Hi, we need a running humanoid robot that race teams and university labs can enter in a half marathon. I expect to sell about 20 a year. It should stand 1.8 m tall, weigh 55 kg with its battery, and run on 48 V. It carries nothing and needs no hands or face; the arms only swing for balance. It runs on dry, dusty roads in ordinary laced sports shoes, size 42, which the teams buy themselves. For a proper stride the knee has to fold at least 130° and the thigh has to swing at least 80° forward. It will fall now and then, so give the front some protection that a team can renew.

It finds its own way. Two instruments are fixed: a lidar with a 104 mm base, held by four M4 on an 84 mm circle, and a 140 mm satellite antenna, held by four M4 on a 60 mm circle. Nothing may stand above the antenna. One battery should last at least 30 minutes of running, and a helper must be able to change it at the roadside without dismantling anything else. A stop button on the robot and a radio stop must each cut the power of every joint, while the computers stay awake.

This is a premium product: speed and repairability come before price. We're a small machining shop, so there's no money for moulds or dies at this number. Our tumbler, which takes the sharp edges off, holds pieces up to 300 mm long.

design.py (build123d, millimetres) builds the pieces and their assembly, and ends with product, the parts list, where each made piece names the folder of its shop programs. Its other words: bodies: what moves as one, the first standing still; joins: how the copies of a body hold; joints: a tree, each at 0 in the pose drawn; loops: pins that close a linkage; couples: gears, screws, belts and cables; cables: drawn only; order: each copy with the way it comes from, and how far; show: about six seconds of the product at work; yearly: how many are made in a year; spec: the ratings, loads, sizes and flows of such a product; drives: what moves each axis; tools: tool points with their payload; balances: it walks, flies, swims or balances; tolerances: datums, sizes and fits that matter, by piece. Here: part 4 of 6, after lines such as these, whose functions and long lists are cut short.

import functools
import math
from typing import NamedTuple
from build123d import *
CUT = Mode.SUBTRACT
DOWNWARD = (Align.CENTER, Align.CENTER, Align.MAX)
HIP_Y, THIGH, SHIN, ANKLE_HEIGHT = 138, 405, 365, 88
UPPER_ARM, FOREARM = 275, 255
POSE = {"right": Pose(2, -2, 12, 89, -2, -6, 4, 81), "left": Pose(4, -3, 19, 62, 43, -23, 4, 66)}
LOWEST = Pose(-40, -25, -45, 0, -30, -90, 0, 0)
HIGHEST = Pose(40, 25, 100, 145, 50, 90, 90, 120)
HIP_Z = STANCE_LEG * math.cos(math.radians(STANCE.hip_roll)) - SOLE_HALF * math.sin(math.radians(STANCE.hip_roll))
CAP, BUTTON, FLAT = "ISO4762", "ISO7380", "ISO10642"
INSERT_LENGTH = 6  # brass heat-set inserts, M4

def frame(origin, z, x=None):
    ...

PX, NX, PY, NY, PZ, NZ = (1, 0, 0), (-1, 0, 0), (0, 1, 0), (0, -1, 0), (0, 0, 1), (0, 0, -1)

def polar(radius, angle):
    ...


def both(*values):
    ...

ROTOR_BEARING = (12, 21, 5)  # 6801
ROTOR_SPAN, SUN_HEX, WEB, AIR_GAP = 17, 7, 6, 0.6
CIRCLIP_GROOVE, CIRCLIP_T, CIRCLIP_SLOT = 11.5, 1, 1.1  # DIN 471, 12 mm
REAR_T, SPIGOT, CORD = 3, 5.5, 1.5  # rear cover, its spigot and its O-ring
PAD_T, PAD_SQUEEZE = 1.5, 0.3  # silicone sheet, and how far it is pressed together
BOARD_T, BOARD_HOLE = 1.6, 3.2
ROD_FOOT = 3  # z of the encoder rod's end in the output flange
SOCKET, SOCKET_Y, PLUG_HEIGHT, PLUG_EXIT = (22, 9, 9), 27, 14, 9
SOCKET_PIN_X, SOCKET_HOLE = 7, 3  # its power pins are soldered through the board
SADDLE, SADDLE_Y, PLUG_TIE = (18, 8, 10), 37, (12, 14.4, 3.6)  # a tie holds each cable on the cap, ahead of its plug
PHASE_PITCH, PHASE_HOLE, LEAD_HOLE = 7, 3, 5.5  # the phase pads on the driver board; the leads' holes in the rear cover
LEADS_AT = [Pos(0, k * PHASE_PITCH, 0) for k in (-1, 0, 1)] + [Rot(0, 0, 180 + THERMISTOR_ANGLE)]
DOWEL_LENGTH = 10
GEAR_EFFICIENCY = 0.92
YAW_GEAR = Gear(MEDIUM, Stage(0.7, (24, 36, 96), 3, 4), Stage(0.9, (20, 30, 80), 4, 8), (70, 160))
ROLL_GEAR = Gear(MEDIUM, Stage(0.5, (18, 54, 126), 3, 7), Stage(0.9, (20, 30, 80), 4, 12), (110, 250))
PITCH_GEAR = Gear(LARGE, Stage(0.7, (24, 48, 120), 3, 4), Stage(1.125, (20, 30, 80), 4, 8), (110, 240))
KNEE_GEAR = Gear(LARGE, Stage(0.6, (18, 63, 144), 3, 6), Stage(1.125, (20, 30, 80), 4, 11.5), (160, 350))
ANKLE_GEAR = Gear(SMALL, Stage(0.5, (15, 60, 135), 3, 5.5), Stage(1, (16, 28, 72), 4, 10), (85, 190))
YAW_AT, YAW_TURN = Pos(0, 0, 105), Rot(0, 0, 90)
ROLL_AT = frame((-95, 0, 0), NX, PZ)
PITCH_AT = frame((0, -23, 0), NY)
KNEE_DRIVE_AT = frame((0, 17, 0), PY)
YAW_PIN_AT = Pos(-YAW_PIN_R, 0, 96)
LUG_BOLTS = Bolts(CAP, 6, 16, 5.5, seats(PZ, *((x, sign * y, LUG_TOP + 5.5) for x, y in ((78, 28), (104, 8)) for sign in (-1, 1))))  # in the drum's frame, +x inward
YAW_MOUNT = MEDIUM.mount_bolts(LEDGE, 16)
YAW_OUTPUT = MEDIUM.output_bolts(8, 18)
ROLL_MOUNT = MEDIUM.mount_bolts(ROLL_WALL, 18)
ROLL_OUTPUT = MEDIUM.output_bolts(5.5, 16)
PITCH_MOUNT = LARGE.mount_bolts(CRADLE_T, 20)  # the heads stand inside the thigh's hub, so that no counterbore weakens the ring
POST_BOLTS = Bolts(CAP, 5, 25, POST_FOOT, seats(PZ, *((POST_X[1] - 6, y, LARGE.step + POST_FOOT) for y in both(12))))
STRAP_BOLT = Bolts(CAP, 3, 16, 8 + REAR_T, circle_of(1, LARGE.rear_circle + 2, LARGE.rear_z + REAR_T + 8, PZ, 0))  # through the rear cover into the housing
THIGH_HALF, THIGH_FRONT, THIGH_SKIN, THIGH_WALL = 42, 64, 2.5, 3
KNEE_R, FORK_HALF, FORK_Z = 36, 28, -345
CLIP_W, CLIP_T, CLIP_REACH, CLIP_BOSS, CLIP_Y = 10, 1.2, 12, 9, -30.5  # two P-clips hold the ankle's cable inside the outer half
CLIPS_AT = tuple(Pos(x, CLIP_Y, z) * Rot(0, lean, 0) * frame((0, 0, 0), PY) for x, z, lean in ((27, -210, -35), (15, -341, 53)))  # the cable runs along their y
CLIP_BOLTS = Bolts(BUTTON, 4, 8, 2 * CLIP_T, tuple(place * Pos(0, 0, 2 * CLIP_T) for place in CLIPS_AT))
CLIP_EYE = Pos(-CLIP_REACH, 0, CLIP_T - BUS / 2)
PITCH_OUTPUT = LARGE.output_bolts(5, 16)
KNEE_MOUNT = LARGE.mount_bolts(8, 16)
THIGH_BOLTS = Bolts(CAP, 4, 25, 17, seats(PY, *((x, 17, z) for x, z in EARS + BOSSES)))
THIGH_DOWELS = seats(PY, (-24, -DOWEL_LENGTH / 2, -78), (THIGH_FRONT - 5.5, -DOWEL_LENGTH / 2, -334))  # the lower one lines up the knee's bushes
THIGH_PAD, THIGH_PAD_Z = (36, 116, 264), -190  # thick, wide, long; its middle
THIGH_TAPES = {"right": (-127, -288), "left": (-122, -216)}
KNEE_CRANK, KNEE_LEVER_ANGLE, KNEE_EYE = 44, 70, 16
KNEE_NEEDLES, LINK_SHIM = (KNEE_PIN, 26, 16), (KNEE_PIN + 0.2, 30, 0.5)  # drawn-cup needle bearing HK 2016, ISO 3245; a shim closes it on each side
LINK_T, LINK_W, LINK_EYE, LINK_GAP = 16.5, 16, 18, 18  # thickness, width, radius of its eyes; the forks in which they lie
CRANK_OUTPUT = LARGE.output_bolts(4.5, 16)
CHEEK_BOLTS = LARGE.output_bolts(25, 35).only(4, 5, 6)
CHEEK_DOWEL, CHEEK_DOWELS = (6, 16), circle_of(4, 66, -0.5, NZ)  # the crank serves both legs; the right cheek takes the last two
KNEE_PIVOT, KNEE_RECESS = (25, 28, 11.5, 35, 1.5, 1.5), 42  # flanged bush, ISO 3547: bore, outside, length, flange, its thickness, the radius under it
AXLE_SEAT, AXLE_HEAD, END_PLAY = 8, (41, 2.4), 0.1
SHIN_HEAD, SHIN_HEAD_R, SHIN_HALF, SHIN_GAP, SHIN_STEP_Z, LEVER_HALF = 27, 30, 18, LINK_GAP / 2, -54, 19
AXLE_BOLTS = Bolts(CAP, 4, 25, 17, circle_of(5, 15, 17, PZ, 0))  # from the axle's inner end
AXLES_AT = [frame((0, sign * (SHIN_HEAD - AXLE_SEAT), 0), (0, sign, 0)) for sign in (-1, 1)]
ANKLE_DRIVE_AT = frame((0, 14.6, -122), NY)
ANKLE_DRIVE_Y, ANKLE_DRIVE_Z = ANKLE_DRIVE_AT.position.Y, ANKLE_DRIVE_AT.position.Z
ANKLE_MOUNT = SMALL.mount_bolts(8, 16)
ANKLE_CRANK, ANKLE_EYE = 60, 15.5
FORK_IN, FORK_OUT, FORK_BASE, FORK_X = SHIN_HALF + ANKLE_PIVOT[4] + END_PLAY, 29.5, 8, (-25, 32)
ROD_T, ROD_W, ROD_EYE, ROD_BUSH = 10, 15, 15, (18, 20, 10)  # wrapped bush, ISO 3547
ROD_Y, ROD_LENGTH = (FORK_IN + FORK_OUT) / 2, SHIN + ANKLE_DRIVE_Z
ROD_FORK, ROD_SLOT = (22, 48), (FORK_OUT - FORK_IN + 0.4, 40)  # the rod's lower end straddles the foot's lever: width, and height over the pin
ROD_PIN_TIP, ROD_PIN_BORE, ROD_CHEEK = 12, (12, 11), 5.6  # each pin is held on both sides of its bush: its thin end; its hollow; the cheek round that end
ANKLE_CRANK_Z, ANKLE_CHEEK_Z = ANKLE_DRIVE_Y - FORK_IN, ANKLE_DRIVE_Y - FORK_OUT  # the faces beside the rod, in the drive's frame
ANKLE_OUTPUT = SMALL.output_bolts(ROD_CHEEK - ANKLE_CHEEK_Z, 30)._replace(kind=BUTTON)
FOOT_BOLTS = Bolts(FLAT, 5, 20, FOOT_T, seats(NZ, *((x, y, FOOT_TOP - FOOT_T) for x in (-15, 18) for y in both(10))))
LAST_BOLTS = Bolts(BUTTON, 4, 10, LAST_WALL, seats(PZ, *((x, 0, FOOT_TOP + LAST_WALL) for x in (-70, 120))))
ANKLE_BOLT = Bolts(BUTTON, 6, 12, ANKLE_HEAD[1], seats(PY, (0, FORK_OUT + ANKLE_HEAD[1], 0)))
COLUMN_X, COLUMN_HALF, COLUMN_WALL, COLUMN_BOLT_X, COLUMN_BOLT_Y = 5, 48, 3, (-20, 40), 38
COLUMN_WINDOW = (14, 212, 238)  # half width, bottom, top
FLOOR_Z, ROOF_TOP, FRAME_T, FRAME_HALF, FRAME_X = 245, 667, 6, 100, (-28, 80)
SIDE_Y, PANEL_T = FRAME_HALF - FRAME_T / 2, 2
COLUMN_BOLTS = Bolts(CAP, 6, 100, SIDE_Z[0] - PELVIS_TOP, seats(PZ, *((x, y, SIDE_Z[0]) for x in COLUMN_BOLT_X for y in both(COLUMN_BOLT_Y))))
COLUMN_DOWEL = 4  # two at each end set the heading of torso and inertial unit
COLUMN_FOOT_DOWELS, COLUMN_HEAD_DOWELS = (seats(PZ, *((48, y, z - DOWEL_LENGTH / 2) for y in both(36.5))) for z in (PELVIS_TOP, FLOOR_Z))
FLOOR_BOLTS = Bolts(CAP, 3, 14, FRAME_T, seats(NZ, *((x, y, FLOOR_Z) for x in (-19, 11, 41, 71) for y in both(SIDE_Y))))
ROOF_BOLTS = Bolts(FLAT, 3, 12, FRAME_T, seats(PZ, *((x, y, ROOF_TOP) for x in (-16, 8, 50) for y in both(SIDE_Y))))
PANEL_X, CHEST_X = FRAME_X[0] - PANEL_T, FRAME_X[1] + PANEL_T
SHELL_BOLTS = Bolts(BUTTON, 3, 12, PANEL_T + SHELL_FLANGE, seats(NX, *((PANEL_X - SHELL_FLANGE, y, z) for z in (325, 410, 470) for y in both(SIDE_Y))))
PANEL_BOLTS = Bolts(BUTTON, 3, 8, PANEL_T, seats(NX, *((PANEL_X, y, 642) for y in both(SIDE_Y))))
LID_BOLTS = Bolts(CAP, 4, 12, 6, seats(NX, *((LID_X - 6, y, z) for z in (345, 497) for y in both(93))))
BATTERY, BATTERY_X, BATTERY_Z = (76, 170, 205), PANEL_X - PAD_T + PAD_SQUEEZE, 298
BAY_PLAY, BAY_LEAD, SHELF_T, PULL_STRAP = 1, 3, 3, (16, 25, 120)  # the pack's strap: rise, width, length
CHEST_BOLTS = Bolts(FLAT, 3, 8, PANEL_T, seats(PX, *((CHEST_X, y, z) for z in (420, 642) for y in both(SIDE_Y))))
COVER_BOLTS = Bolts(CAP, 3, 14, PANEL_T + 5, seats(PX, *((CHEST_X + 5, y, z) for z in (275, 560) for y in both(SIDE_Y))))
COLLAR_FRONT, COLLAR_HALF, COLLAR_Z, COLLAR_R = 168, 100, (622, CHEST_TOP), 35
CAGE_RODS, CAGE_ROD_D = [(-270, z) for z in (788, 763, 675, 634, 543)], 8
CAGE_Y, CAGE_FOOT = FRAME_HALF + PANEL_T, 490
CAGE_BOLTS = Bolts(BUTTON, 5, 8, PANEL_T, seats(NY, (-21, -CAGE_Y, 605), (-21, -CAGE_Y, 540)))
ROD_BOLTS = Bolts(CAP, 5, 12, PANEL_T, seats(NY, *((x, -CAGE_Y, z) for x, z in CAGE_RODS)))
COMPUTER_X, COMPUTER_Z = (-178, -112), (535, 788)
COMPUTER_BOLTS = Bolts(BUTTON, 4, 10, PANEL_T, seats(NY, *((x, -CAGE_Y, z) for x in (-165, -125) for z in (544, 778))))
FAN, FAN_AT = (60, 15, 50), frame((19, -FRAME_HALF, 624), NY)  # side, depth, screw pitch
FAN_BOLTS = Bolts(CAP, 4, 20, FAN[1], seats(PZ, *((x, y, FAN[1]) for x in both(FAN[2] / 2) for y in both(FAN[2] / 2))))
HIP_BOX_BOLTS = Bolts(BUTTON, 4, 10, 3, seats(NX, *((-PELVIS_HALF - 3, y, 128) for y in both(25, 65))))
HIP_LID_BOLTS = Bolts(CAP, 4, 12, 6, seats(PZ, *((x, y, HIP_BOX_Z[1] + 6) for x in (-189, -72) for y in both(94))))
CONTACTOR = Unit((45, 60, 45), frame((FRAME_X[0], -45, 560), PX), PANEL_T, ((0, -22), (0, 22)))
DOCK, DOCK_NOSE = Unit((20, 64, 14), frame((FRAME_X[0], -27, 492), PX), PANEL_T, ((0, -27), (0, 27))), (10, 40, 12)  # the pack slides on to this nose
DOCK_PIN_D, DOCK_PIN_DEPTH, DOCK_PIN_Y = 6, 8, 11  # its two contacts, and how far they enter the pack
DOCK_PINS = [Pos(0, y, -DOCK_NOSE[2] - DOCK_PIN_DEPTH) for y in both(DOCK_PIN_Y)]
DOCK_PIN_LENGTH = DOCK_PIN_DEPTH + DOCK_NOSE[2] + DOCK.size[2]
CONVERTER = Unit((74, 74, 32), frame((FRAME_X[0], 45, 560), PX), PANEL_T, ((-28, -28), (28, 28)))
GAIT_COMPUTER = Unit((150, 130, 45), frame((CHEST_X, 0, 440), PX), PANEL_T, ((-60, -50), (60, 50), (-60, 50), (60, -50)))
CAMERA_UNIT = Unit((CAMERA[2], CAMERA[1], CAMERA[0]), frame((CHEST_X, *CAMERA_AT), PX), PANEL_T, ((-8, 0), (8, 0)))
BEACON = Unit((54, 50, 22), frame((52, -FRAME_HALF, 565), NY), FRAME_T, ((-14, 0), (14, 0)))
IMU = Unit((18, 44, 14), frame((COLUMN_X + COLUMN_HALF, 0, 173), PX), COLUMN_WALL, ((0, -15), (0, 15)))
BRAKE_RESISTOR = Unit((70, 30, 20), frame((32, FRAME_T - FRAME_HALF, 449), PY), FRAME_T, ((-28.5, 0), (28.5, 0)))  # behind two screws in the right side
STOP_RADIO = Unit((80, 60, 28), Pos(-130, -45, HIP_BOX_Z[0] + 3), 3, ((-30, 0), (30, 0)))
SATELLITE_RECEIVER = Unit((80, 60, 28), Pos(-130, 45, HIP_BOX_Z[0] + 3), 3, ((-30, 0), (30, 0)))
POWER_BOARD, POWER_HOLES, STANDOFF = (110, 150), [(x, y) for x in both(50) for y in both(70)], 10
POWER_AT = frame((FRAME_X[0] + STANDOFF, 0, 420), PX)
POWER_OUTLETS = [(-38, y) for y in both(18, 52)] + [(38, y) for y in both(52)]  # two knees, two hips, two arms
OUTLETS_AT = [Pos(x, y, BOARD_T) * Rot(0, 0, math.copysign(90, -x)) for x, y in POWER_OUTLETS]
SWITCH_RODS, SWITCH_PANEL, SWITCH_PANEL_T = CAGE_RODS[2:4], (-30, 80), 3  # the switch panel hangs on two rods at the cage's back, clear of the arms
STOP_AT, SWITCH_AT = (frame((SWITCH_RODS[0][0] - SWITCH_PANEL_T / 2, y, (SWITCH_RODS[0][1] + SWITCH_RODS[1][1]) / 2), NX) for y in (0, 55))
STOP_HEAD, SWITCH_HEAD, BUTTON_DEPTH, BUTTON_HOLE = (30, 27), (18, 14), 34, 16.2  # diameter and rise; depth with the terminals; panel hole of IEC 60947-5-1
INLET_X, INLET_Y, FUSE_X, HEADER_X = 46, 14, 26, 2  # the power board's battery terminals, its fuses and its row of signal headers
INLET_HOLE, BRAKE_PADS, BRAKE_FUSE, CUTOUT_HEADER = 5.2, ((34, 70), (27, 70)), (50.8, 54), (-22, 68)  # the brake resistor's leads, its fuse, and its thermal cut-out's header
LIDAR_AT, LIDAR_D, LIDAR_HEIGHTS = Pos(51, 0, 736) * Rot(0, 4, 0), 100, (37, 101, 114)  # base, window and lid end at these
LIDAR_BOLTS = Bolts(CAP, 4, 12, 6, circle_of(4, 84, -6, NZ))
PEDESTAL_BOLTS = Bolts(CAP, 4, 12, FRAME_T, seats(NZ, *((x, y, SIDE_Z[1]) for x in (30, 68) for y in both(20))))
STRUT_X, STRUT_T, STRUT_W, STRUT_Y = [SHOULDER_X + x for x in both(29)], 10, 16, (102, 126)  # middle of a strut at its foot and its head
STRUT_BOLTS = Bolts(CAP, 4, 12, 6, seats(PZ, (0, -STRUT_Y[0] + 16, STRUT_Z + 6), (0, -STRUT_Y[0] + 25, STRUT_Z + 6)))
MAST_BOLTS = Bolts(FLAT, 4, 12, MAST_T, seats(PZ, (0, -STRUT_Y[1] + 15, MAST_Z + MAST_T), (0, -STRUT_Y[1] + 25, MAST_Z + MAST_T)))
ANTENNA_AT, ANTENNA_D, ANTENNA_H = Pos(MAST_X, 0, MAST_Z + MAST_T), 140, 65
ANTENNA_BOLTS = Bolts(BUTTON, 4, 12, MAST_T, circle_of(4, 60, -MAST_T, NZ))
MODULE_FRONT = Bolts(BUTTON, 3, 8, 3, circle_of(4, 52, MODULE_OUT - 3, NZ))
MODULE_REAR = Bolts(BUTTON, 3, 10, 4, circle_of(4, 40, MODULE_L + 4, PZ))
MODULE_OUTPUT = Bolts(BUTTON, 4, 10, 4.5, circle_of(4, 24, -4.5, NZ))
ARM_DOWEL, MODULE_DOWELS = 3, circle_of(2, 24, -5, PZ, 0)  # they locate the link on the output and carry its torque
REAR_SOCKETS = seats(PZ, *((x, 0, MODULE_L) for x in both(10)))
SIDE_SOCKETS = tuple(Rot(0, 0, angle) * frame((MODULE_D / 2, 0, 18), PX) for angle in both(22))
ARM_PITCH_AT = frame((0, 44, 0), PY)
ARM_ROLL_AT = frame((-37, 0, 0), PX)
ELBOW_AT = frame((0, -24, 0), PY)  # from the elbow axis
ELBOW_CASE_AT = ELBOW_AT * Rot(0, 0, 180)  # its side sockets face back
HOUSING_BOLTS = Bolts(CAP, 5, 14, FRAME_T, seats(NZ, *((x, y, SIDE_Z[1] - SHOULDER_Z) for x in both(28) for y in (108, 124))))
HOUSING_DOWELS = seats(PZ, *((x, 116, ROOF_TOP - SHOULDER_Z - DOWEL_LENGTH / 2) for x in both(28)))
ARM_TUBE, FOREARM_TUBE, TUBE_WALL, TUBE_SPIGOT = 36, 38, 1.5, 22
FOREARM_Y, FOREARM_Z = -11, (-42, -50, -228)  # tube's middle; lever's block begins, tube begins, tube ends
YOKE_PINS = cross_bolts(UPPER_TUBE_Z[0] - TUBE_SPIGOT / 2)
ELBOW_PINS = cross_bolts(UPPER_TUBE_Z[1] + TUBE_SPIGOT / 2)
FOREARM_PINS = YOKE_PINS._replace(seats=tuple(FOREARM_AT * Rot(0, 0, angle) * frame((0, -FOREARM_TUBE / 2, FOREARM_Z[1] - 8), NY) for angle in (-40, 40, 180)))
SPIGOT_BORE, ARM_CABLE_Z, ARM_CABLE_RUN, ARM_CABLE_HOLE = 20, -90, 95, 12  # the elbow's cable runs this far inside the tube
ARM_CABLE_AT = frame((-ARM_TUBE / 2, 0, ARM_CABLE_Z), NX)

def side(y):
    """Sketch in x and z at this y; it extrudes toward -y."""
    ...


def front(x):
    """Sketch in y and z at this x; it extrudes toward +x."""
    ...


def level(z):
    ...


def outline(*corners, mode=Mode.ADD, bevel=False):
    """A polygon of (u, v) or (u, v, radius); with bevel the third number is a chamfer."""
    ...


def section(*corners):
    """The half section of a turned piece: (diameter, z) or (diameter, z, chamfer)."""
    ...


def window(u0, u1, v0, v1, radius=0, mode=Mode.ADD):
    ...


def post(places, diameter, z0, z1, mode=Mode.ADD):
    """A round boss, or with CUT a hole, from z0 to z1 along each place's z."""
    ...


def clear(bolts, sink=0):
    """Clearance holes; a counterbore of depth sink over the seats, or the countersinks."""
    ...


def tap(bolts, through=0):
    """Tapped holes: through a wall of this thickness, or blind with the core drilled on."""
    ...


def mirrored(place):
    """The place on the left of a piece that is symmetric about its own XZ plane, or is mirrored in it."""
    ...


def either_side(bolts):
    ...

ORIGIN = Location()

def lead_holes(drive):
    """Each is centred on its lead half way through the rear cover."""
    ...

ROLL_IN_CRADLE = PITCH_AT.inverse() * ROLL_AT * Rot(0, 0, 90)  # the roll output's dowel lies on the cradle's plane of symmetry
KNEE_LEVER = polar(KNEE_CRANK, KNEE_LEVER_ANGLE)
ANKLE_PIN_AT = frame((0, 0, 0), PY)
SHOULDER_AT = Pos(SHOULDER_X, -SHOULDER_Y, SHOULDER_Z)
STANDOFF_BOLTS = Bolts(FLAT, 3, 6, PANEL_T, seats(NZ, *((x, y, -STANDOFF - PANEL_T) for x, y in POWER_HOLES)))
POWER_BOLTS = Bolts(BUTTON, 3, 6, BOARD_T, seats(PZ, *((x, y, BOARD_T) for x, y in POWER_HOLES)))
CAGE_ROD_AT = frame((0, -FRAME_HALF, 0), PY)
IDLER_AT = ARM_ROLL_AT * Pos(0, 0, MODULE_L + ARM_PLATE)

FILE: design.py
def make_unit(unit):
    with BuildPart() as box:
        with BuildSketch():
            RectangleRounded(*unit.size[:2], 4)
        extrude(amount=unit.size[2])
        chamfer(box.faces().sort_by(Axis.Z)[-1].edges(), 1.5)
        tap(unit.bolts)
        if unit is CAMERA_UNIT:
            post(ORIGIN, 20, unit.size[2], COLLAR_FRONT - CHEST_X - 14)
        if unit is DOCK:
            with BuildSketch():
                RectangleRounded(*DOCK_NOSE[:2], 3)
            extrude(amount=-DOCK_NOSE[2])
            chamfer(box.faces().sort_by(Axis.Z)[0].edges(), 1.5)
            post(DOCK_PINS, DOCK_PIN_D, 0, DOCK_PIN_LENGTH, CUT)
    return box.part


def make_battery_pad():
    """The lid presses the pack against it."""
    with BuildPart() as pad:
        with BuildSketch(front(PANEL_X - PAD_T)):
            window(-80, 80, 356, 480, 6)
            window(-55, 55, 385, 455, 10, CUT)
        extrude(amount=PAD_T)
    return pad.part


def make_grommet():
    """Lines a side window of the waist column."""
    (half, low, high), face = COLUMN_WINDOW, -COLUMN_HALF
    with BuildPart() as grommet:
        with BuildSketch(side(face + COLUMN_WALL)):
            window(COLUMN_X - half, COLUMN_X + half, low, high, 7)
        extrude(amount=COLUMN_WALL)
        with BuildSketch(side(face)):
            window(COLUMN_X - half - 2, COLUMN_X + half + 2, low - 2, high + 2, 9)
        extrude(amount=1.5)
        with BuildSketch(side(0)):
            window(COLUMN_X - half + 1.5, COLUMN_X + half - 1.5, low + 1.5, high - 1.5, 5.5)
        extrude(amount=2 * COLUMN_HALF, mode=CUT)
    return grommet.part


def make_arm_grommet():
    """As it lies on the upper arm's tube."""
    span = ARM_CABLE_Z - ARM_CABLE_HOLE, ARM_CABLE_Z + ARM_CABLE_HOLE
    with BuildPart() as grommet:
        post(ARM_CABLE_AT, ARM_CABLE_HOLE + 3, 2, -4)
        post(ORIGIN, ARM_TUBE + 2.4, *span, Mode.INTERSECT)
        post(ORIGIN, ARM_TUBE, *span, CUT)
        post(ARM_CABLE_AT, ARM_CABLE_HOLE, 0, -4)
        post(ORIGIN, ARM_TUBE + 2.4, *span, Mode.INTERSECT)
        post(ORIGIN, ARM_TUBE - 2 * TUBE_WALL, *span, CUT)
        post(ARM_CABLE_AT, ARM_CABLE_HOLE - 3, 2, -4, CUT)
    return grommet.part


def make_battery():
    with BuildPart() as pack:
        with BuildSketch(front(BATTERY_X)):
            window(-BATTERY[1] / 2, BATTERY[1] / 2, BATTERY_Z, BATTERY_Z + BATTERY[2], 6)
        extrude(amount=-BATTERY[0])
        chamfer(pack.faces().sort_by(Axis.X)[-1].edges(), 2)
        (rise, width, length), back, middle = PULL_STRAP, BATTERY_X - BATTERY[0], BATTERY_Z + BATTERY[2] / 2
        with BuildSketch(side(width / 2)):
            for t, mode in ((0, Mode.ADD), (1.5, CUT)):
                half = length / 2 - t
                outline((back, middle - half), (back - rise + t, middle - half, 12 - t), (back - rise + t, middle + half, 12 - t), (back, middle + half), mode=mode)
        extrude(amount=width)
        with BuildSketch(Plane(DOCK.at)):  # its socket
            RectangleRounded(DOCK_NOSE[0] + 1, DOCK_NOSE[1] + 1, 3.5)
        extrude(amount=-DOCK_NOSE[2] - 0.5, mode=CUT)
        post([DOCK.at * pin for pin in DOCK_PINS], DOCK_PIN_D, -1, DOCK_PIN_DEPTH, CUT)
    return pack.part


def make_computer():
    with BuildPart() as computer:
        with BuildSketch(side(FRAME_HALF)):
            window(*COMPUTER_X, *COMPUTER_Z, 4)
        extrude(amount=2 * FRAME_HALF)
        with BuildSketch(level(COMPUTER_Z[0])):  # cooling fins
            for y in range(-80, 81, 10):
                window(COMPUTER_X[0], COMPUTER_X[0] + 10, y - 3, y + 3)
        extrude(amount=COMPUTER_Z[1] - COMPUTER_Z[0], mode=CUT)
        tap(either_side(COMPUTER_BOLTS))
    return computer.part


def make_fan_frame():
    size, depth, _ = FAN
    with BuildPart() as fan:
        with BuildSketch():
            RectangleRounded(size, size, 4)
            Circle(size / 2 - 2, mode=CUT)
        extrude(amount=depth)
        with BuildSketch(level(depth)):
            Circle(12)
            Rectangle(size - 2, 3)
            Rectangle(3, size - 2)
        extrude(amount=-2)
        post(ORIGIN, 6, 3, depth - 2)
        clear(FAN_BOLTS)
    return fan.part


def make_fan_rotor():
    with BuildPart() as rotor:
        post(ORIGIN, 24, 1.5, FAN[1] - 2.5)
        with PolarLocations(19, 7):
            with Locations(Pos(0, 0, 7) * Rot(35, 0, 0)):
                Box(16, 14, 1)
        post(ORIGIN, 6, 3, FAN[1], CUT)
    return rotor.part


def make_lidar(part):
    """Its base, its window or its lid."""
    base, glass, top = LIDAR_HEIGHTS
    corners = {"base": ((0, 0), (LIDAR_D + 4, 0, 2), (LIDAR_D + 4, base, 2), (0, base)), "window": ((0, base), (LIDAR_D, base), (LIDAR_D - 6, glass), (0, glass)), "lid": ((0, glass), (LIDAR_D - 8, glass), (LIDAR_D - 16, top, 4), (0, top))}
    with BuildPart() as lidar:
        with BuildSketch(Plane.XZ):
            section(*corners[part])
        revolve(axis=Axis.Z)
        if part == "base":
            tap(LIDAR_BOLTS)
    return lidar.part


def make_antenna():
    radius = ANTENNA_D / 2
    with BuildPart() as antenna:
        with BuildSketch(Plane.XZ):
            outline((0, 0), (36, 0), (36, 24), (radius - 6, 32, 4), (radius + 1, 44, 5), (30, ANTENNA_H, 60), (0, ANTENNA_H))
        revolve(axis=Axis.Z)
        tap(ANTENNA_BOLTS)
    return antenna.part


def make_power_board():
    with BuildPart() as board:
        with BuildSketch():
            RectangleRounded(*POWER_BOARD, 3)
            with Locations(*POWER_HOLES):
                Circle(BOARD_HOLE / 2, mode=CUT)
            with Locations((INLET_X, -INLET_Y), (INLET_X, INLET_Y)):
                Circle(INLET_HOLE / 2, mode=CUT)
            with Locations(*BRAKE_PADS):
                Circle(PHASE_HOLE / 2, mode=CUT)
            with Locations(*((x, y + offset) for x, y in POWER_OUTLETS for offset in both(SOCKET_PIN_X))):
                Circle(SOCKET_HOLE / 2, mode=CUT)
            with Locations(*((math.copysign(FUSE_X, x), y) for x, y in POWER_OUTLETS), BRAKE_FUSE):  # pegs of the fuse holders
                Circle(1.2, mode=CUT)
        extrude(amount=BOARD_T)
    return board.part


def make_standoff():
    with BuildPart() as standoff:
        with BuildSketch():
            RegularPolygon(2.75, 6, major_radius=False)
            Circle(1.5, mode=CUT)
        extrude(amount=-STANDOFF)
    return standoff.part


def make_panel_button(head, rise):
    """Body and head of a 16 mm panel switch, with its two terminals; the panel's face is z = 0."""
    body = 6 - BUTTON_DEPTH
    with BuildPart() as button:
        with BuildSketch(Plane.XZ):
            section((0, body), (15, body), (15, -9.5), (16, -9.5), (16, 0), (20, 0), (20, 3), (13, 3), (13, rise - 9), (head, rise - 9), (head, rise, 3), (0, rise))
        revolve(axis=Axis.Z)
        with Locations((0, -1.9, body), (0, 1.9, body)):
            Box(2.8, 0.8, 6, align=DOWNWARD)
    return button.part


def make_insert():
    with BuildPart() as insert:
        post(ORIGIN, 5, 0, -INSERT_LENGTH)
        post(ORIGIN, 4, 0, -INSERT_LENGTH, CUT)
    return insert.part


def make_panel_nut():
    with BuildPart() as nut:
        with BuildSketch(level(-SWITCH_PANEL_T)):
            RegularPolygon(10, 6, major_radius=False)
            Circle(8, mode=CUT)
        extrude(amount=-4)
    return nut.part


def make_flanged_bush(size):
    """Its flange stands on z = 0; the seat's chamfer must clear the radius under it."""
    inside, outside, length, flange, thickness, bend = size
    with BuildPart() as bush:
        with BuildSketch(Plane.XZ):
            outline((inside / 2, thickness, bend + thickness), (flange / 2, thickness), (flange / 2, 0), (outside / 2, 0, bend), (outside / 2, thickness - length), (inside / 2, thickness - length))
        revolve(axis=Axis.Z)
        chamfer(bush.faces().sort_by(Axis.Z)[0].outer_wire().edges(), 0.3)
    return bush.part


# ---- Where every copy lies, what holds it, and the order in which it goes in
COPIES, BODIES, HARDWARE = {}, {"torso": []}, {}
JOINS, JOINTS, COUPLES, LOOPS, MOTORS, TOOLS, CABLES = [], [], [], [], [], [], []
ABOUT_YZ, ABOUT_XY = Rot(0, 0, 180), Rot(180, 0, 0)


class Link(NamedTuple):
    """A frame on one rigid body. A left limb is laid out as a right one and mirrored here."""

    body: str
    place: Location
    left: bool = False

    def at(self, place, body=None):
        return Link(body or self.body, self.place * place, self.left)

    def world(self, place=ORIGIN):
        return mirrored(self.place * place) if self.left else self.place * place

    def point(self, x=0, y=0, z=0):
        return [round(v, 3) for v in self.world(Pos(x, y, z)).position]

    def way(self, direction):
        return [round(b - a, 6) for a, b in zip(self.world().position, self.world(Pos(*direction)).position)]

    def put(self, piece, place=ORIGIN, symmetry=ORIGIN):
        """symmetry turns the left copy of a piece whose plane of symmetry isn't XZ."""
        COPIES.setdefault(piece, []).append(self.world(place) * symmetry if self.left else self.world(place))
        name = f"{piece}-{len(COPIES[piece])}"
        BODIES.setdefault(self.body, []).append(name)
        return name

    def step(self, what, direction, travel):
        return {"put": [what] if isinstance(what, str) else list(what), "from": self.way(direction), "travel": travel}

    def screws(self, bolts, travel=25):
        """Puts a set of parallel screws, and gives their step."""
        size = f"M{bolts.d}x{bolts.length}"
        piece = f"{ {CAP: 'Cap', BUTTON: 'Button', FLAT: 'Countersunk'}[bolts.kind]} screw {size}"
        HARDWARE[piece] = {"bought": f"{bolts.kind} {size}"}
        return self.at(bolts.seats[0]).step([self.put(piece, seat) for seat in bolts.seats], PZ, bolts.length + travel)

    def cross_screws(self, bolts):
        return [self.screws(bolts.only(k), 10) for k in range(len(bolts.seats))]

    def via(self, x, y, z, direction=None):
        """A point of a cable's way."""
        return [self.body, self.point(x, y, z)] + ([self.way(direction)] if direction else [])


def first(*copies):
    return {"put": list(copies)}


def group(name, *steps):
    return {"group": name, "steps": list(steps)}


def fix(kind, host, *copies):
    JOINS.extend([copy, host, kind] for copy in copies)


def hinge(name, on, moves, axis, span=None):
    """A hinge through the origin of the moving link; its sense is the same on both sides."""
    way = [-v if moves.left else v for v in moves.way(axis)]
    JOINTS.append({"name": name, "type": "hinge", "on": on.body, "moves": moves.body, "at": moves.point(), "axis": way, **({"range": span} if span else {})})
    return JOINTS[-1]


def span_of(hand, axis):
    now = getattr(POSE[hand], axis)
    return [getattr(LOWEST, axis) - now, getattr(HIGHEST, axis) - now]


MOTOR_TORQUES = {"Large": (3, 8.3, 5200), "Medium": (2.4, 6.7, 2400), "Small": (1.25, 3.5, 4800)}  # rated and peak N m, rpm at 48 V


def plug_in(link, socket, place, piece="Bus plug"):
    plug = link.put(piece, place * Pos(0, 0, SOCKET[2]))
    fix("press", socket, plug)  # it latches, and comes off by hand
    return plug


def leg_drive(joint, kit, case, output, last=False):
    """Builds one drive as a group named after its joint; case and output are the drive's frame on its two links. The last on a bus takes an end plug."""
    name, drive, ratio, gear = joint["name"], kit.drive, kit.ratio, kit.name
    size, output_size = drive.name, drive.output_size
    rotor, far = case.at(ORIGIN, f"{name} rotor"), drive.length + 20
    housing, carrier = case.put(f"{size} housing"), case.put(f"{size} bearing carrier")
    bearings = [(case.put("Rotor bearing outer ring", Pos(0, 0, z)), rotor.put("Rotor bearing inner ring", Pos(0, 0, z))) for z in (drive.rotor_bearing_z, drive.rotor_bearing_z + ROTOR_SPAN - ROTOR_BEARING[2])]
    stator, windings = case.put(f"{size} stator"), case.put(f"{size} windings")
    shaft, bell, magnets = rotor.put(f"{size} rotor shaft"), rotor.put(f"{size} rotor bell"), rotor.put(f"{size} magnet rotor")
    ring_magnet, circlip = rotor.put("Rotor encoder magnet", Pos(0, 0, drive.magnet_z)), rotor.put("Circlip", Pos(0, 0, drive.rotor_bearing_z - CIRCLIP_T))
    gear_case, sun, planets = case.put(f"{gear} case"), rotor.put(f"{gear} sun"), output.put(f"{gear} carrier")
    flange, rod, dowel = output.put(f"{output_size} output flange"), output.put(f"{size} encoder rod", Pos(0, 0, ROD_FOOT)), output.put(f"Dowel {drive.dowel}x{DOWEL_LENGTH}", drive.dowel_at)
    rollers = case.put(f"{output_size} output bearing outer ring"), output.put(f"{output_size} output bearing inner ring")
    cover, seal, disc_magnet = case.put(f"{size} front cover"), case.put(f"{output_size} lip seal"), output.put("Output encoder magnet", Pos(0, 0, drive.magnet_z))
    cup = output.put("Magnet cup", Pos(0, 0, drive.magnet_z))
    rear, o_ring = case.put(f"{size} rear cover"), case.put(f"{size} O-ring", Pos(0, 0, drive.rear_z - 2.7))
    pad, board, cap = case.put(drive.driver.pad, Pos(0, 0, drive.rear_z + REAR_T)), case.put(drive.driver.board, Pos(0, 0, drive.board_z)), case.put(f"{size} drive cap")
    sockets = [case.put("Bus socket", drive.socket_at(sign)) for sign in (-1, 1)]
    plugs = [plug_in(case, sockets[0], drive.socket_at(-1), "End plug" if last else "Bus plug"), plug_in(case, sockets[1], drive.socket_at(1))]
    unmirrored = Link(case.body, case.world())  # left and right drives are alike
    lead_seals = [unmirrored.put(f"{size} lead seal", hole) for hole in lead_holes(drive)]
    ties = [case.put("Plug tie", drive.tie_at(sign)) for sign in ((1,) if last else (-1, 1))]
    fix("press", housing, carrier, gear_case)
    fix("glue", housing, stator)  # every glued seat in a drive takes retaining compound
    fix("glue", carrier, bearings[0][0], bearings[1][0])
    fix("press", shaft, bearings[0][1], bearings[1][1], bell, sun)  # the rings' j5 seat and the hexagon are drawn at their nominal size
    fix("glue", shaft, ring_magnet)
    fix("glue", bell, magnets)
    fix("press", flange, planets, rod, dowel)  # rod and dowel are m6 in reamed holes; the rod also takes retaining compound
    fix("glue", flange, rollers[1])
    fix("glue", cup, rod, disc_magnet)
    fix("press", cover, seal)
    fix("press", rear, *lead_seals)
    fix("solder", board, *sockets)
    fix("tie", cap, *ties)
    JOINTS.append({"name": rotor.body, "type": "hinge", "on": case.body, "moves": rotor.body, "at": case.point(z=drive.rotor_bearing_z), "axis": joint["axis"]})
    COUPLES.append({"follows": rotor.body, "drive": name, "ratio": ratio, "between": [sun, planets], "unit": True})
    rated, peak, rpm = MOTOR_TORQUES[size]
    MOTORS.append({"joint": name, "by": [stator, magnets], "rated": int(rated * ratio * GEAR_EFFICIENCY), "peak": int(peak * ratio * GEAR_EFFICIENCY), "speed": int(rpm * 6 / ratio), "brake": False})
    motor_leads(drive, unmirrored)
    return group(
        name,
        first(housing), case.step(carrier, NZ, far), case.step(gear_case, NZ, far), case.step([stator, windings], PZ, far),
        group(f"{name} rotor", first(shaft), case.step(bearings[1], NZ, 30), case.step(bell, PZ, 50), case.step(magnets, NZ, 50)), case.step(f"@{name} rotor", PZ, far),
        case.step(bearings[0], NZ, far), case.step(circlip, NZ, far),  # front bearing and sun are pressed while the shaft's bare rear end stands on the anvil
        group(f"{name} output", first(flange), case.step(dowel, NZ, 20), case.step(rollers, PZ, far), case.step(planets, PZ, 20), output.screws(drive.hub_bolts)),
        case.step(sun, NZ, far), case.step(ring_magnet, PZ, far), case.step(f"@{name} output", NZ, far),
        group(f"{name} front", first(cover), case.step(seal, PZ, 20)), case.step(f"@{name} front", NZ, 30), case.screws(drive.cover_bolts),
        group(f"{name} encoder", first(cup), case.step(disc_magnet, PZ, 20), case.step(rod, NZ, 20)), case.step(f"@{name} encoder", PZ, far),
        group(f"{name} rear", first(rear), case.step(o_ring, NZ, 20), case.step(lead_seals, PZ, 10)), case.step(f"@{name} rear", PZ, 30), case.screws(drive.rear_bolts), case.step(pad, PZ, 20),
        group(f"{name} driver", first(board), case.step(sockets, PZ, 20)), case.step(f"@{name} driver", PZ, 20), case.step(cap, PZ, 30), case.screws(drive.cap_bolts), case.step(plugs, PZ, 20),
        {"put": ties, "in_place": "tied"},
    )


def lower_leg(hand, thigh, shin, link):
    """Shin, knee link, ankle drive, foot and shoe, as one group."""
    angle, name = POSE[hand].ankle, f"{hand} ankle"
    foot = shin.at(Pos(0, 0, -SHIN) * Rot(0, -angle, 0), f"{hand} foot")
    crank = shin.at(ANKLE_DRIVE_AT * Rot(0, 0, angle), f"{hand} ankle crank")
    x, z = polar(ANKLE_CRANK, angle)
    rod = shin.at(Pos(x, ROD_Y, ANKLE_DRIVE_Z + z), f"{hand} ankle rod")
    joint = hinge(name, shin, crank, PZ, span_of(hand, "ankle"))
    hinge(f"{hand} ankle rod", crank, rod, PY)
    hinge(f"{hand} ankle pivot", shin, foot, NY)
    LOOPS.append({"between": [rod.body, foot.body], "at": rod.point(z=-ROD_LENGTH), "axis": rod.way(PY)})
    bone, bar, pin = shin.put(f"{hand.capitalize()} shin"), link.put("Knee link"), shin.put("Lever pin", frame((KNEE_LEVER[0], -LEVER_HALF, KNEE_LEVER[1]), PY))
    needles = [link.put("Knee needle bearing", frame((0, -KNEE_NEEDLES[2] / 2, z), PY)) for z in (0, -THIGH)]
    shims = [[link.put("Knee link shim", frame((0, sign * LINK_T / 2, z), (0, sign, 0))) for z in (0, -THIGH)] for sign in (-1, 1)]
    pivots = [shin.put("Ankle pivot bush", frame((0, sign * SHIN_HALF, -SHIN), (0, sign, 0))) for sign in (-1, 1)]
    fork, last, plate, buffer = (foot.put(piece) for piece in ("Ankle fork", "Foot last", "Foot plate", "Foot buffer"))
    axle, collar = foot.put("Ankle pin", ANKLE_PIN_AT), foot.put("Ankle collar", ANKLE_PIN_AT * Pos(0, 0, FORK_OUT))
    push_rod, rod_bushes = rod.put("Ankle rod", symmetry=ABOUT_YZ), [on.put("Ankle rod bush", frame((x, y - ROD_BUSH[2] / 2, 0), PY)) for on, x, y in ((rod, 0, 0), (foot, ANKLE_CRANK, ROD_Y))]
    disc, cheek, eyes = crank.put("Ankle crank"), crank.put("Ankle cheek"), (crank.at(frame((ANKLE_CRANK, 0, ANKLE_CHEEK_Z), NZ)), rod.at(frame((0, ROD_SLOT[0] / 2, -ROD_LENGTH), PY)))
    rod_pins, circlips = [eye.put("Rod pin") for eye in eyes], [eye.put("Circlip", Pos(0, 0, ROD_CHEEK + END_PLAY)) for eye in eyes]
    shoe = [foot.put(part) for part in ("Shoe upper", "Shoe midsole", "Shoe outsole")]
    fix("press", bar, *needles)  # drawn cups and wrapped bushes are sold oversize for their seats, and drawn as fitted
    fix("glue", bar, *shims[0], *shims[1])
    fix("press", bone, pin, *pivots)
    fix("press", fork, axle, rod_bushes[1])
    fix("press", disc, rod_pins[0])
    fix("press", push_rod, rod_bushes[0], rod_pins[1])
    fix("glue", plate, buffer)
    fix("glue", buffer, shoe[1])  # the shoe is laced on over the last; double-sided tape only stops its sole from creeping
    return group(
        f"{hand} lower leg",
        first(bone), group(f"{hand} knee link", first(bar), link.step(needles, PY, 20), link.step(shims[0], NY, 10), link.step(shims[1], PY, 10)), link.step(f"@{hand} knee link", PZ, 120), shin.step(pin, NY, 70),
        leg_drive(joint, ANKLE_GEAR, shin.at(ANKLE_DRIVE_AT), crank, last=True), shin.step(f"@{name}", NY, 80), shin.screws(ANKLE_MOUNT.at(ANKLE_DRIVE_AT)),
        group(f"{hand} ankle crank", first(disc), eyes[0].step(rod_pins[0], NZ, 30)), shin.step(f"@{hand} ankle crank", PY, 30), shin.step(pivots[0], NY, 30), shin.step(pivots[1], PY, 30),
        group(f"{hand} ankle rod", first(push_rod), rod.step(rod_bushes[0], NY, 20)), rod.step(f"@{hand} ankle rod", PY, 30), rod.step(cheek, PY, 30), crank.screws(ANKLE_OUTPUT),
        group(
            f"{hand} foot",
            first(fork), foot.step(rod_bushes[1], PY, 20),
            foot.step(last, NZ, 60), foot.step(plate, NZ, 20), foot.screws(FOOT_BOLTS), foot.screws(LAST_BOLTS), foot.step(buffer, NZ, 20),
        ),
        shin.step(f"@{hand} foot", NZ, 80), foot.step(axle, NY, 70), foot.step(collar, PY, 30), foot.screws(ANKLE_BOLT),
        rod.step(rod_pins[1], NY, 80), rod.step(circlips, PY, 20),
        {"put": shoe, "in_place": "tied"},
    )


def leg(hand, torso):
    """One leg from its yaw drum down, as one group."""
    pose, title = POSE[hand], hand.capitalize()
    hip = Link(torso.body, torso.place * Pos(0, -HIP_Y, 0), hand == "left")
    yaw = hip.at(Rot(0, 0, -pose.hip_yaw), f"{hand} yaw bracket")
    roll = yaw.at(Rot(-pose.hip_roll, 0, 0), f"{hand} cradle")
    thigh = roll.at(Rot(0, -pose.hip_pitch, 0), f"{hand} thigh")
    swing = KNEE_LEVER_ANGLE - pose.knee
    crank = thigh.at(KNEE_DRIVE_AT * Rot(0, 0, -swing), f"{hand} knee crank")
    x, z = polar(KNEE_CRANK, swing)
    link = thigh.at(Pos(x, 0, z), f"{hand} knee link")
    shin = thigh.at(Pos(0, 0, -THIGH) * Rot(0, pose.knee, 0), f"{hand} shin")
    joints = [
        hinge(f"{hand} hip yaw", hip, yaw.at(YAW_AT), NZ, span_of(hand, "hip_yaw")), hinge(f"{hand} hip roll", yaw, roll.at(ROLL_AT), PZ, span_of(hand, "hip_roll")),
        hinge(f"{hand} hip pitch", roll, thigh.at(PITCH_AT), PZ, span_of(hand, "hip_pitch")), hinge(f"{hand} knee", thigh, crank, PZ, span_of(hand, "knee")),
    ]
    hinge(f"{hand} knee link", crank, link, PY)
    hinge(f"{hand} knee pivot", thigh, shin, PY)
    LOOPS.append({"between": [link.body, shin.body], "at": link.point(z=-THIGH), "axis": link.way(PY)})
    drum, cradle = hip.at(Rot(0, 0, 90)), roll.at(PITCH_AT)
    outer, inner, dowels = thigh.put(f"{title} outer thigh"), thigh.put(f"{title} inner thigh"), [thigh.put(f"Dowel 5x{DOWEL_LENGTH}", place) for place in THIGH_DOWELS]
    disc, pin = crank.put("Knee crank"), crank.put("Crank pin", frame((KNEE_CRANK, 0, -0.5), NZ))
    cheek_dowels = [crank.put("Cheek dowel", place) for place in CHEEK_DOWELS[2:]]
    bracket, stop_pin = yaw.put("Yaw bracket"), yaw.put("Yaw stop pin", YAW_PIN_AT)
    pivots = [thigh.put("Knee pivot bush", frame((0, sign * (FORK_HALF + KNEE_PIVOT[2] - KNEE_PIVOT[4]), -THIGH), (0, sign, 0))) for sign in (-1, 1)]
    axles = [shin.put("Knee axle", place) for place in AXLES_AT]
    pad = thigh.put("Thigh pad", Pos(THIGH_FRONT, 0, THIGH_PAD_Z))
    tapes = [thigh.put("Thigh tape", Pos(THIGH_FRONT, 0, z)) for z in THIGH_TAPES[hand]]
    fix("press", outer, *dowels, pivots[0])
    fix("press", inner, pivots[1])
    fix("press", disc, pin, *cheek_dowels)
    fix("press", bracket, stop_pin)
    fix("glue", outer, pad)  # all foam pads sit on double-sided tape and peel off
    fix("glue", pad, *tapes)
    lower = lower_leg(hand, thigh, shin, link)
    leg_cables(torso, hip, yaw, roll, thigh, shin)
    return drum, group(
        f"{hand} leg",
        first(drum.put("Yaw drum")), leg_drive(joints[0], YAW_GEAR, hip.at(YAW_AT * YAW_TURN), yaw.at(YAW_AT)), hip.step(f"@{hand} hip yaw", PZ, 130), hip.screws(YAW_MOUNT.at(YAW_AT)),
        group(f"{hand} yaw bracket", first(bracket), yaw.step(stop_pin, PZ, 20)), yaw.step(f"@{hand} yaw bracket", NZ, 30), yaw.screws(YAW_OUTPUT.at(YAW_AT)),
        leg_drive(joints[1], ROLL_GEAR, yaw.at(ROLL_AT), cradle.at(ROLL_IN_CRADLE)), yaw.step(f"@{hand} hip roll", NX, 110), yaw.screws(ROLL_MOUNT.at(ROLL_AT)),
        roll.step(cradle.put("Hip cradle"), PX, 150), cradle.screws(ROLL_OUTPUT.at(ROLL_IN_CRADLE)),
        leg_drive(joints[2], PITCH_GEAR, cradle, thigh.at(PITCH_AT)), cradle.step(f"@{hand} hip pitch", PZ, 70), cradle.screws(PITCH_MOUNT),
        cradle.step(cradle.put("Hip strap"), PZ, 100), cradle.screws(POST_BOLTS, 70), cradle.screws(STRAP_BOLT),
        thigh.step(outer, PY, 120), thigh.screws(PITCH_OUTPUT.at(PITCH_AT)), thigh.step(dowels, PY, 20),
        thigh.step([thigh.put("Cable clip", place) for place in CLIPS_AT], PY, 50), thigh.screws(CLIP_BOLTS, 40),
        group(
            f"{hand} knee side",
            first(inner), leg_drive(joints[3], KNEE_GEAR, thigh.at(KNEE_DRIVE_AT), crank, last=True), thigh.step(f"@{hand} knee", PY, 50), thigh.screws(KNEE_MOUNT.at(KNEE_DRIVE_AT)),
            group(f"{hand} knee crank", first(disc), crank.step([pin, *cheek_dowels], NZ, 20)), thigh.step(f"@{hand} knee crank", NY, 40), crank.screws(CRANK_OUTPUT.only(0, 1, 2, 3, 7)),
            lower, thigh.step(f"@{hand} lower leg", NY, 170), thigh.step(crank.put(f"{title} crank cheek"), NY, 30), crank.screws(CHEEK_BOLTS),
        ),
        thigh.step(f"@{hand} knee side", PY, 150), thigh.screws(THIGH_BOLTS, 30),
        thigh.step(pivots[0], NY, 30), thigh.step(pivots[1], PY, 30), thigh.step(axles[0], NY, 40), thigh.step(axles[1], PY, 40), *(shin.screws(AXLE_BOLTS.at(place)) for place in AXLES_AT),
        thigh.step(pad, PX, 40), {"put": tapes, "in_place": "wound"},
    )


def arm_module(joint, case, output):
    parts = [case.put("Arm module case"), output.put("Arm module output")]
    MOTORS.append({"joint": joint["name"], "by": parts, "rated": 9, "peak": 30, "speed": 570, "brake": False})
    return parts


def on_arm_module(link, output):
    """The two steps that pin and screw a link to a module's output."""
    dowels = [link.put("Module dowel", place) for place in MODULE_DOWELS]
    fix("glue", output, *dowels)  # they slide in on retaining compound, since a press would load the module's bearings
    return link.step(dowels, NZ, 20), link.screws(MODULE_OUTPUT)


def arm_plug(socket, case):
    plug = socket.put("Module plug")
    fix("press", case, plug)  # it latches, and comes off by hand
    return socket.step(plug, PZ, 10)

def arm(hand, torso):
    pose = POSE[hand]
    shoulder = Link(torso.body, torso.place * SHOULDER_AT, hand == "left")
    swing = shoulder.at(Rot(0, -pose.shoulder_pitch, 0), f"{hand} shoulder")
    upper = swing.at(Rot(-pose.shoulder_roll, 0, 0), f"{hand} upper arm")
    elbow = upper.at(Pos(0, 0, -UPPER_ARM))
    fore = elbow.at(Rot(0, -pose.elbow, 0), f"{hand} forearm")
    pitch = hinge(f"{hand} shoulder pitch", shoulder, swing.at(ARM_PITCH_AT), NZ, span_of(hand, "shoulder_pitch"))
    roll = hinge(f"{hand} shoulder roll", swing, upper.at(ARM_ROLL_AT), NZ, span_of(hand, "shoulder_roll"))
    bend = hinge(f"{hand} elbow", upper, fore.at(ELBOW_AT), NZ, span_of(hand, "elbow"))
    modules = [arm_module(joint, on.at(place), moves.at(place)) for joint, on, moves, place in ((pitch, shoulder, swing, ARM_PITCH_AT), (roll, swing, upper, ARM_ROLL_AT), (bend, elbow, fore, ELBOW_CASE_AT))]
    yoke, bush, tie = upper.put("Shoulder yoke"), upper.put("Idler bush", IDLER_AT * Pos(0, 0, 2) * Rot(180, 0, 0)), swing.put("Cable tie", ARM_ROLL_AT * Pos(0, 0, 26))
    upper_tube, grommets = upper.put("Upper arm"), [upper.put("Arm grommet", Pos(0, 0, z)) for z in (0, -ARM_CABLE_RUN)]
    housing = shoulder.put("Shoulder housing", ARM_PITCH_AT, ABOUT_YZ)
    sockets = [*(shoulder.at(ARM_PITCH_AT * place) for place in reversed(REAR_SOCKETS)), *(swing.at(ARM_ROLL_AT * place) for place in SIDE_SOCKETS), elbow.at(ELBOW_CASE_AT * SIDE_SOCKETS[0])]
    tube, tip = fore.put("Forearm", symmetry=ABOUT_YZ), fore.put("Arm tip", Pos(0, FOREARM_Y, FOREARM_Z[2]))
    fix("press", yoke, bush)
    fix("tie", modules[1][0], tie)
    fix("glue", tube, tip)
    fix("glue", upper_tube, *grommets)
    TOOLS.append({"on": tip, "at": fore.point(0, FOREARM_Y, -FOREARM), "payload_kg": 0})  # the arms only swing
    arm_cables(torso, shoulder, swing, upper, elbow, sockets)
    return shoulder, group(
        f"{hand} arm",
        first(housing), shoulder.step(modules[0], PY, 120), shoulder.screws(MODULE_FRONT.at(ARM_PITCH_AT)),
        swing.step(swing.put("Shoulder bracket", symmetry=ABOUT_XY), NY, 30), *on_arm_module(swing.at(ARM_PITCH_AT), modules[0][1]),
        swing.step(modules[1], NY, 80), swing.screws(MODULE_REAR.at(ARM_ROLL_AT)), {"put": [tie], "in_place": "tied"},
        group(f"{hand} yoke", first(yoke), upper.step(bush, NX, 30)), upper.step(f"@{hand} yoke", NZ, 80), *on_arm_module(upper.at(ARM_ROLL_AT), modules[1][1]), upper.step(swing.put("Idler screw", IDLER_AT), PX, 30),
        upper.step(upper_tube, NZ, 40), upper.step(grommets, NX, 10), *upper.cross_screws(YOKE_PINS), upper.step(elbow.put("Elbow bracket", symmetry=ABOUT_YZ), NZ, 40), *upper.cross_screws(ELBOW_PINS),
        elbow.step(modules[2], PY, 60), elbow.screws(MODULE_FRONT.at(ELBOW_AT)), fore.step(fore.put("Forearm lever", symmetry=ABOUT_YZ), NY, 70), *on_arm_module(fore.at(ELBOW_AT), modules[2][1]),
        fore.step(tube, NZ, 40), *fore.cross_screws(FOREARM_PINS), fore.step(tip, NZ, 30), *(arm_plug(socket, modules[k // 2][0]) for k, socket in enumerate(sockets)),
    )


def mount(link, piece, unit, kind=FLAT):
    """The two steps that screw a bought box to its wall."""
    place = link.at(unit.at)
    return place.step(place.put(piece), PZ, 30), place.screws(unit.bolts._replace(kind=kind))


def inserts(link, host, bolts):
    names = [link.put("Insert M4", seat * Pos(0, 0, -bolts.grip)) for seat in bolts.seats]
    fix("press", host, *names)  # knurled, and melted in
    return link.at(bolts.seats[0]).step(names, PZ, 15)


def whole_robot():
    torso = Link("torso", Pos(0, 0, HIP_Z))
    sides = [Link(torso.body, torso.place, left) for left in (False, True)]
    pelvis, floor, roof = torso.put("Pelvis"), torso.put("Torso floor"), torso.put("Torso roof")
    foot_dowels, head_dowels = ([torso.put(f"Dowel {COLUMN_DOWEL}x{DOWEL_LENGTH}", place) for place in places] for places in (COLUMN_FOOT_DOWELS, COLUMN_HEAD_DOWELS))
    roof_dowels = [link.put(f"Dowel {ARM_DOWEL}x{DOWEL_LENGTH}", SHOULDER_AT * place) for link in sides for place in HOUSING_DOWELS]
    fix("press", pelvis, *foot_dowels)
    fix("press", floor, *head_dowels)
    fix("press", roof, *roof_dowels)
    steps = [first(pelvis), torso.step(foot_dowels, PZ, 20)]
    for hand in POSE:
        drum, built = leg(hand, torso)
        steps += [built, drum.step(f"@{hand} leg", NX, 150), drum.screws(LUG_BOLTS)]
    box, column = torso.put("Hip box"), torso.put("Waist column")
    grommets = [torso.put("Grommet", place) for place in (ORIGIN, Pos(2 * COLUMN_X, 0, 0) * Rot(0, 0, 180))]
    fix("glue", column, *grommets)
    steps += [
        group("hip box", first(box), inserts(torso, box, HIP_LID_BOLTS)), torso.step("@hip box", NX, 200), torso.screws(HIP_BOX_BOLTS),
        *mount(torso, "Stop receiver", STOP_RADIO), *mount(torso, "Satellite receiver", SATELLITE_RECEIVER), torso.step(torso.put("Hip box lid"), PZ, 60), torso.screws(HIP_LID_BOLTS, 50),
        group("waist", first(column), torso.step(grommets[0], NY, 10), torso.step(grommets[1], PY, 10), *mount(torso, "Inertial unit", IMU, BUTTON)),
        torso.step("@waist", PZ, 70),
    ]
    plates = [torso.put("Torso side", Pos(0, y, 0)) for y in (0, 2 * SIDE_Y)]
    steps += [
        group(
            "frame", first(floor), torso.step(head_dowels, NZ, 20), torso.step(plates, PZ, 20), torso.screws(FLOOR_BOLTS),
            *mount(torso, "Radio beacon", BEACON, BUTTON), *mount(torso, "Brake resistor", BRAKE_RESISTOR, BUTTON),
        ),
        torso.step("@frame", PZ, 30), torso.screws(COLUMN_BOLTS),
    ]
    pedestal, lidar = torso.put("Lidar pedestal"), torso.at(LIDAR_AT)
    steps += [
        group("roof", first(roof), torso.step(roof_dowels, PZ, 20)), torso.step("@roof", PZ, 50), torso.screws(ROOF_BOLTS),
        group("lidar", first(pedestal), inserts(torso, pedestal, PEDESTAL_BOLTS), lidar.step([lidar.put(f"Lidar {part}") for part in ("base", "window", "lid")], PZ, 20), lidar.screws(LIDAR_BOLTS)),
        torso.step("@lidar", PZ, 30), torso.screws(PEDESTAL_BOLTS),
    ]
    for hand in POSE:
        shoulder, built = arm(hand, torso)
        steps += [built, shoulder.step(f"@{hand} arm", PZ, 30), shoulder.screws(HOUSING_BOLTS)]
    power = torso.at(POWER_AT)
    board, outlets = power.put("Power board"), [power.put("Bus socket", place) for place in OUTLETS_AT]
    fix("solder", board, *outlets)
    plugs = [plug_in(power, socket, place) for socket, place in zip(outlets, OUTLETS_AT)]
    back, cushion, shell, battery = (torso.put(name) for name in ("Back panel", "Battery pad", "Battery shell", "Battery"))
    fix("glue", back, cushion)
    dock = torso.at(DOCK.at)
    connector = [dock.put("Battery dock"), *(dock.put("Dock contact", pin) for pin in DOCK_PINS)]
    buttons = [step for piece, place in (("Stop button", STOP_AT), ("Main switch", SWITCH_AT)) for step in (torso.step(torso.put(piece, place), NX, 50), torso.step(torso.put("Panel nut", place), PX, 50))]
    steps += [
        group(
            "electrics",
            first(back), power.step([power.put("Standoff", Pos(x, y, 0)) for x, y in POWER_HOLES], PZ, 20), power.screws(STANDOFF_BOLTS),
            group("power board", first(board), power.step(outlets, PZ, 20)), power.step("@power board", PZ, 20), power.screws(POWER_BOLTS), power.step(plugs, PZ, 20),
            dock.step(connector, PZ, 40), dock.screws(DOCK.bolts), *mount(torso, "Contactor", CONTACTOR), *mount(torso, "Converter", CONVERTER), torso.step(cushion, NX, 10),
        ),
        torso.step("@electrics", NX, 250), torso.screws(PANEL_BOLTS),
        group("battery shell", first(shell), inserts(torso, shell, LID_BOLTS)), torso.step("@battery shell", NX, 200), torso.screws(SHELL_BOLTS, 80),
    ]
    struts = [link.at(Pos(x, 0, 0)) for link in sides for x in STRUT_X]
    for strut, turned in zip(struts, (False, False, True, True)):
        place = Link(torso.body, strut.place * Rot(0, 0, 180 * turned))
        steps += [place.step(place.put("Mast strut"), PZ, 30), strut.screws(STRUT_BOLTS, 10)]
    antenna = torso.at(ANTENNA_AT)
    steps += [
        group("mast top", first(torso.put("Mast plate")), antenna.step(antenna.put("Antenna"), PZ, 20), antenna.screws(ANTENNA_BOLTS)), torso.step("@mast top", PZ, 30), *(strut.screws(MAST_BOLTS) for strut in struts),
    ]
    panel, cover = torso.put("Chest panel"), torso.put("Chest cover")
    steps += [
        group("chest", first(panel), *mount(torso, "Gait computer", GAIT_COMPUTER), *mount(torso, "Camera", CAMERA_UNIT)), torso.step("@chest", PX, 200), torso.screws(CHEST_BOLTS),
        torso.step(cover, PX, 150), torso.screws(COVER_BOLTS, 60),
    ]
    for link in sides:
        fan = link.at(FAN_AT)
        steps += [fan.step([fan.put("Fan frame"), fan.put("Fan rotor")], PZ, 20), fan.screws(FAN_BOLTS)]
    cage = [torso.put("Cage plate", Pos(0, y, 0)) for y in (0, FRAME_HALF + CAGE_Y)]
    rods = [torso.put("Cage rod", Pos(x, 0, z) * CAGE_ROD_AT) for x, z in CAGE_RODS]
    steps += [
        group(
            "cage", first(cage[0]), torso.step(rods, PY, 20), sides[0].screws(ROD_BOLTS), torso.step(torso.put("Perception computer"), PY, 20), sides[0].screws(COMPUTER_BOLTS),
            group("switches", first(torso.put("Switch panel")), *buttons), torso.step("@switches", PY, 2 * FRAME_HALF + 20),
            torso.step(cage[1], PY, 20), sides[1].screws(ROD_BOLTS), sides[1].screws(COMPUTER_BOLTS),
        ),
        torso.step("@cage", NX, 150), *(link.screws(CAGE_BOLTS) for link in sides),
        torso.step(battery, NX, 120), torso.step(torso.put("Battery lid"), NX, 40), torso.screws(LID_BOLTS),
    ]
    chest, belly, neck, collar = (torso.put(f"{name} pad") for name in ("Chest", "Belly", "Neck", "Collar"))
    straps, tapes, bib = [torso.put("Upper strap"), torso.put("Lower strap")], [torso.put("Right collar tape"), torso.put("Left collar tape")], torso.put("Bib")
    fix("glue", cover, chest, belly)
    fix("glue", panel, neck, collar)
    fix("glue", chest, *straps)
    fix("glue", collar, *tapes)
    fix("glue", straps[1], bib)
    torso_cables(torso)
    return steps + [*(torso.step(pad, PX, 130) for pad in (belly, chest, neck, collar)), {"put": straps + tapes, "in_place": "wound"}, torso.step(bib, PX, 20)]


# ---- Cables
BLACK, RED, COAX = "black rubber", "red rubber", "#a8402c plastic"


def cable(d, *points, finish=BLACK):
    CABLES.append({"d": d, "finish": finish, "through": list(points)})


def at_plug(link, place, sign, leaving):
    """A bus cable's first or last point, on the side of the plug in the socket at this place."""
    return link.at(place).via(0, sign * SOCKET[1] / 2, SOCKET[2] + PLUG_EXIT, (0, sign if leaving else -sign, 0))


def at_drive(link, drive, sign, leaving=False):
    """A bus cable's straight end, between the plug and the far side of its saddle."""
    points = [link.at(drive.saddle_at(sign)).via(0, 0, SADDLE[1] / 2, PZ if leaving else NZ), at_plug(link, drive.socket_at(sign), sign, leaving)]
    return points[::-1] if leaving else points


def through_clip(thigh, k):
    return [thigh.at(CLIPS_AT[k] * CLIP_EYE).via(0, y, 0, PY) for y in both(CLIP_W / 2)]


def at_outlet(torso, k):
    return at_plug(torso.at(POWER_AT), OUTLETS_AT[k], 1, True)


def at_header(torso, y):
    """The end of a thin lead on the power board."""
    return torso.at(POWER_AT).via(HEADER_X, -y, BOARD_T + 6, NZ)


def motor_leads(drive, case):
    """Three phases and the thermistor's pair. They are threaded through seals and board at full length, soldered and cut."""
    start, pad = (drive.lead_x, 0, drive.rear_z - 1), (drive.driver.phase_x, 0, drive.board_z)
    way = [b - a for a, b in zip(start, pad)]
    for place, finish in zip(LEADS_AT, (RED, BLACK, "blue rubber", "white rubber")):
        cable(drive.lead_d, case.at(place).via(*start, way), case.at(place).via(*pad, way), finish=finish)
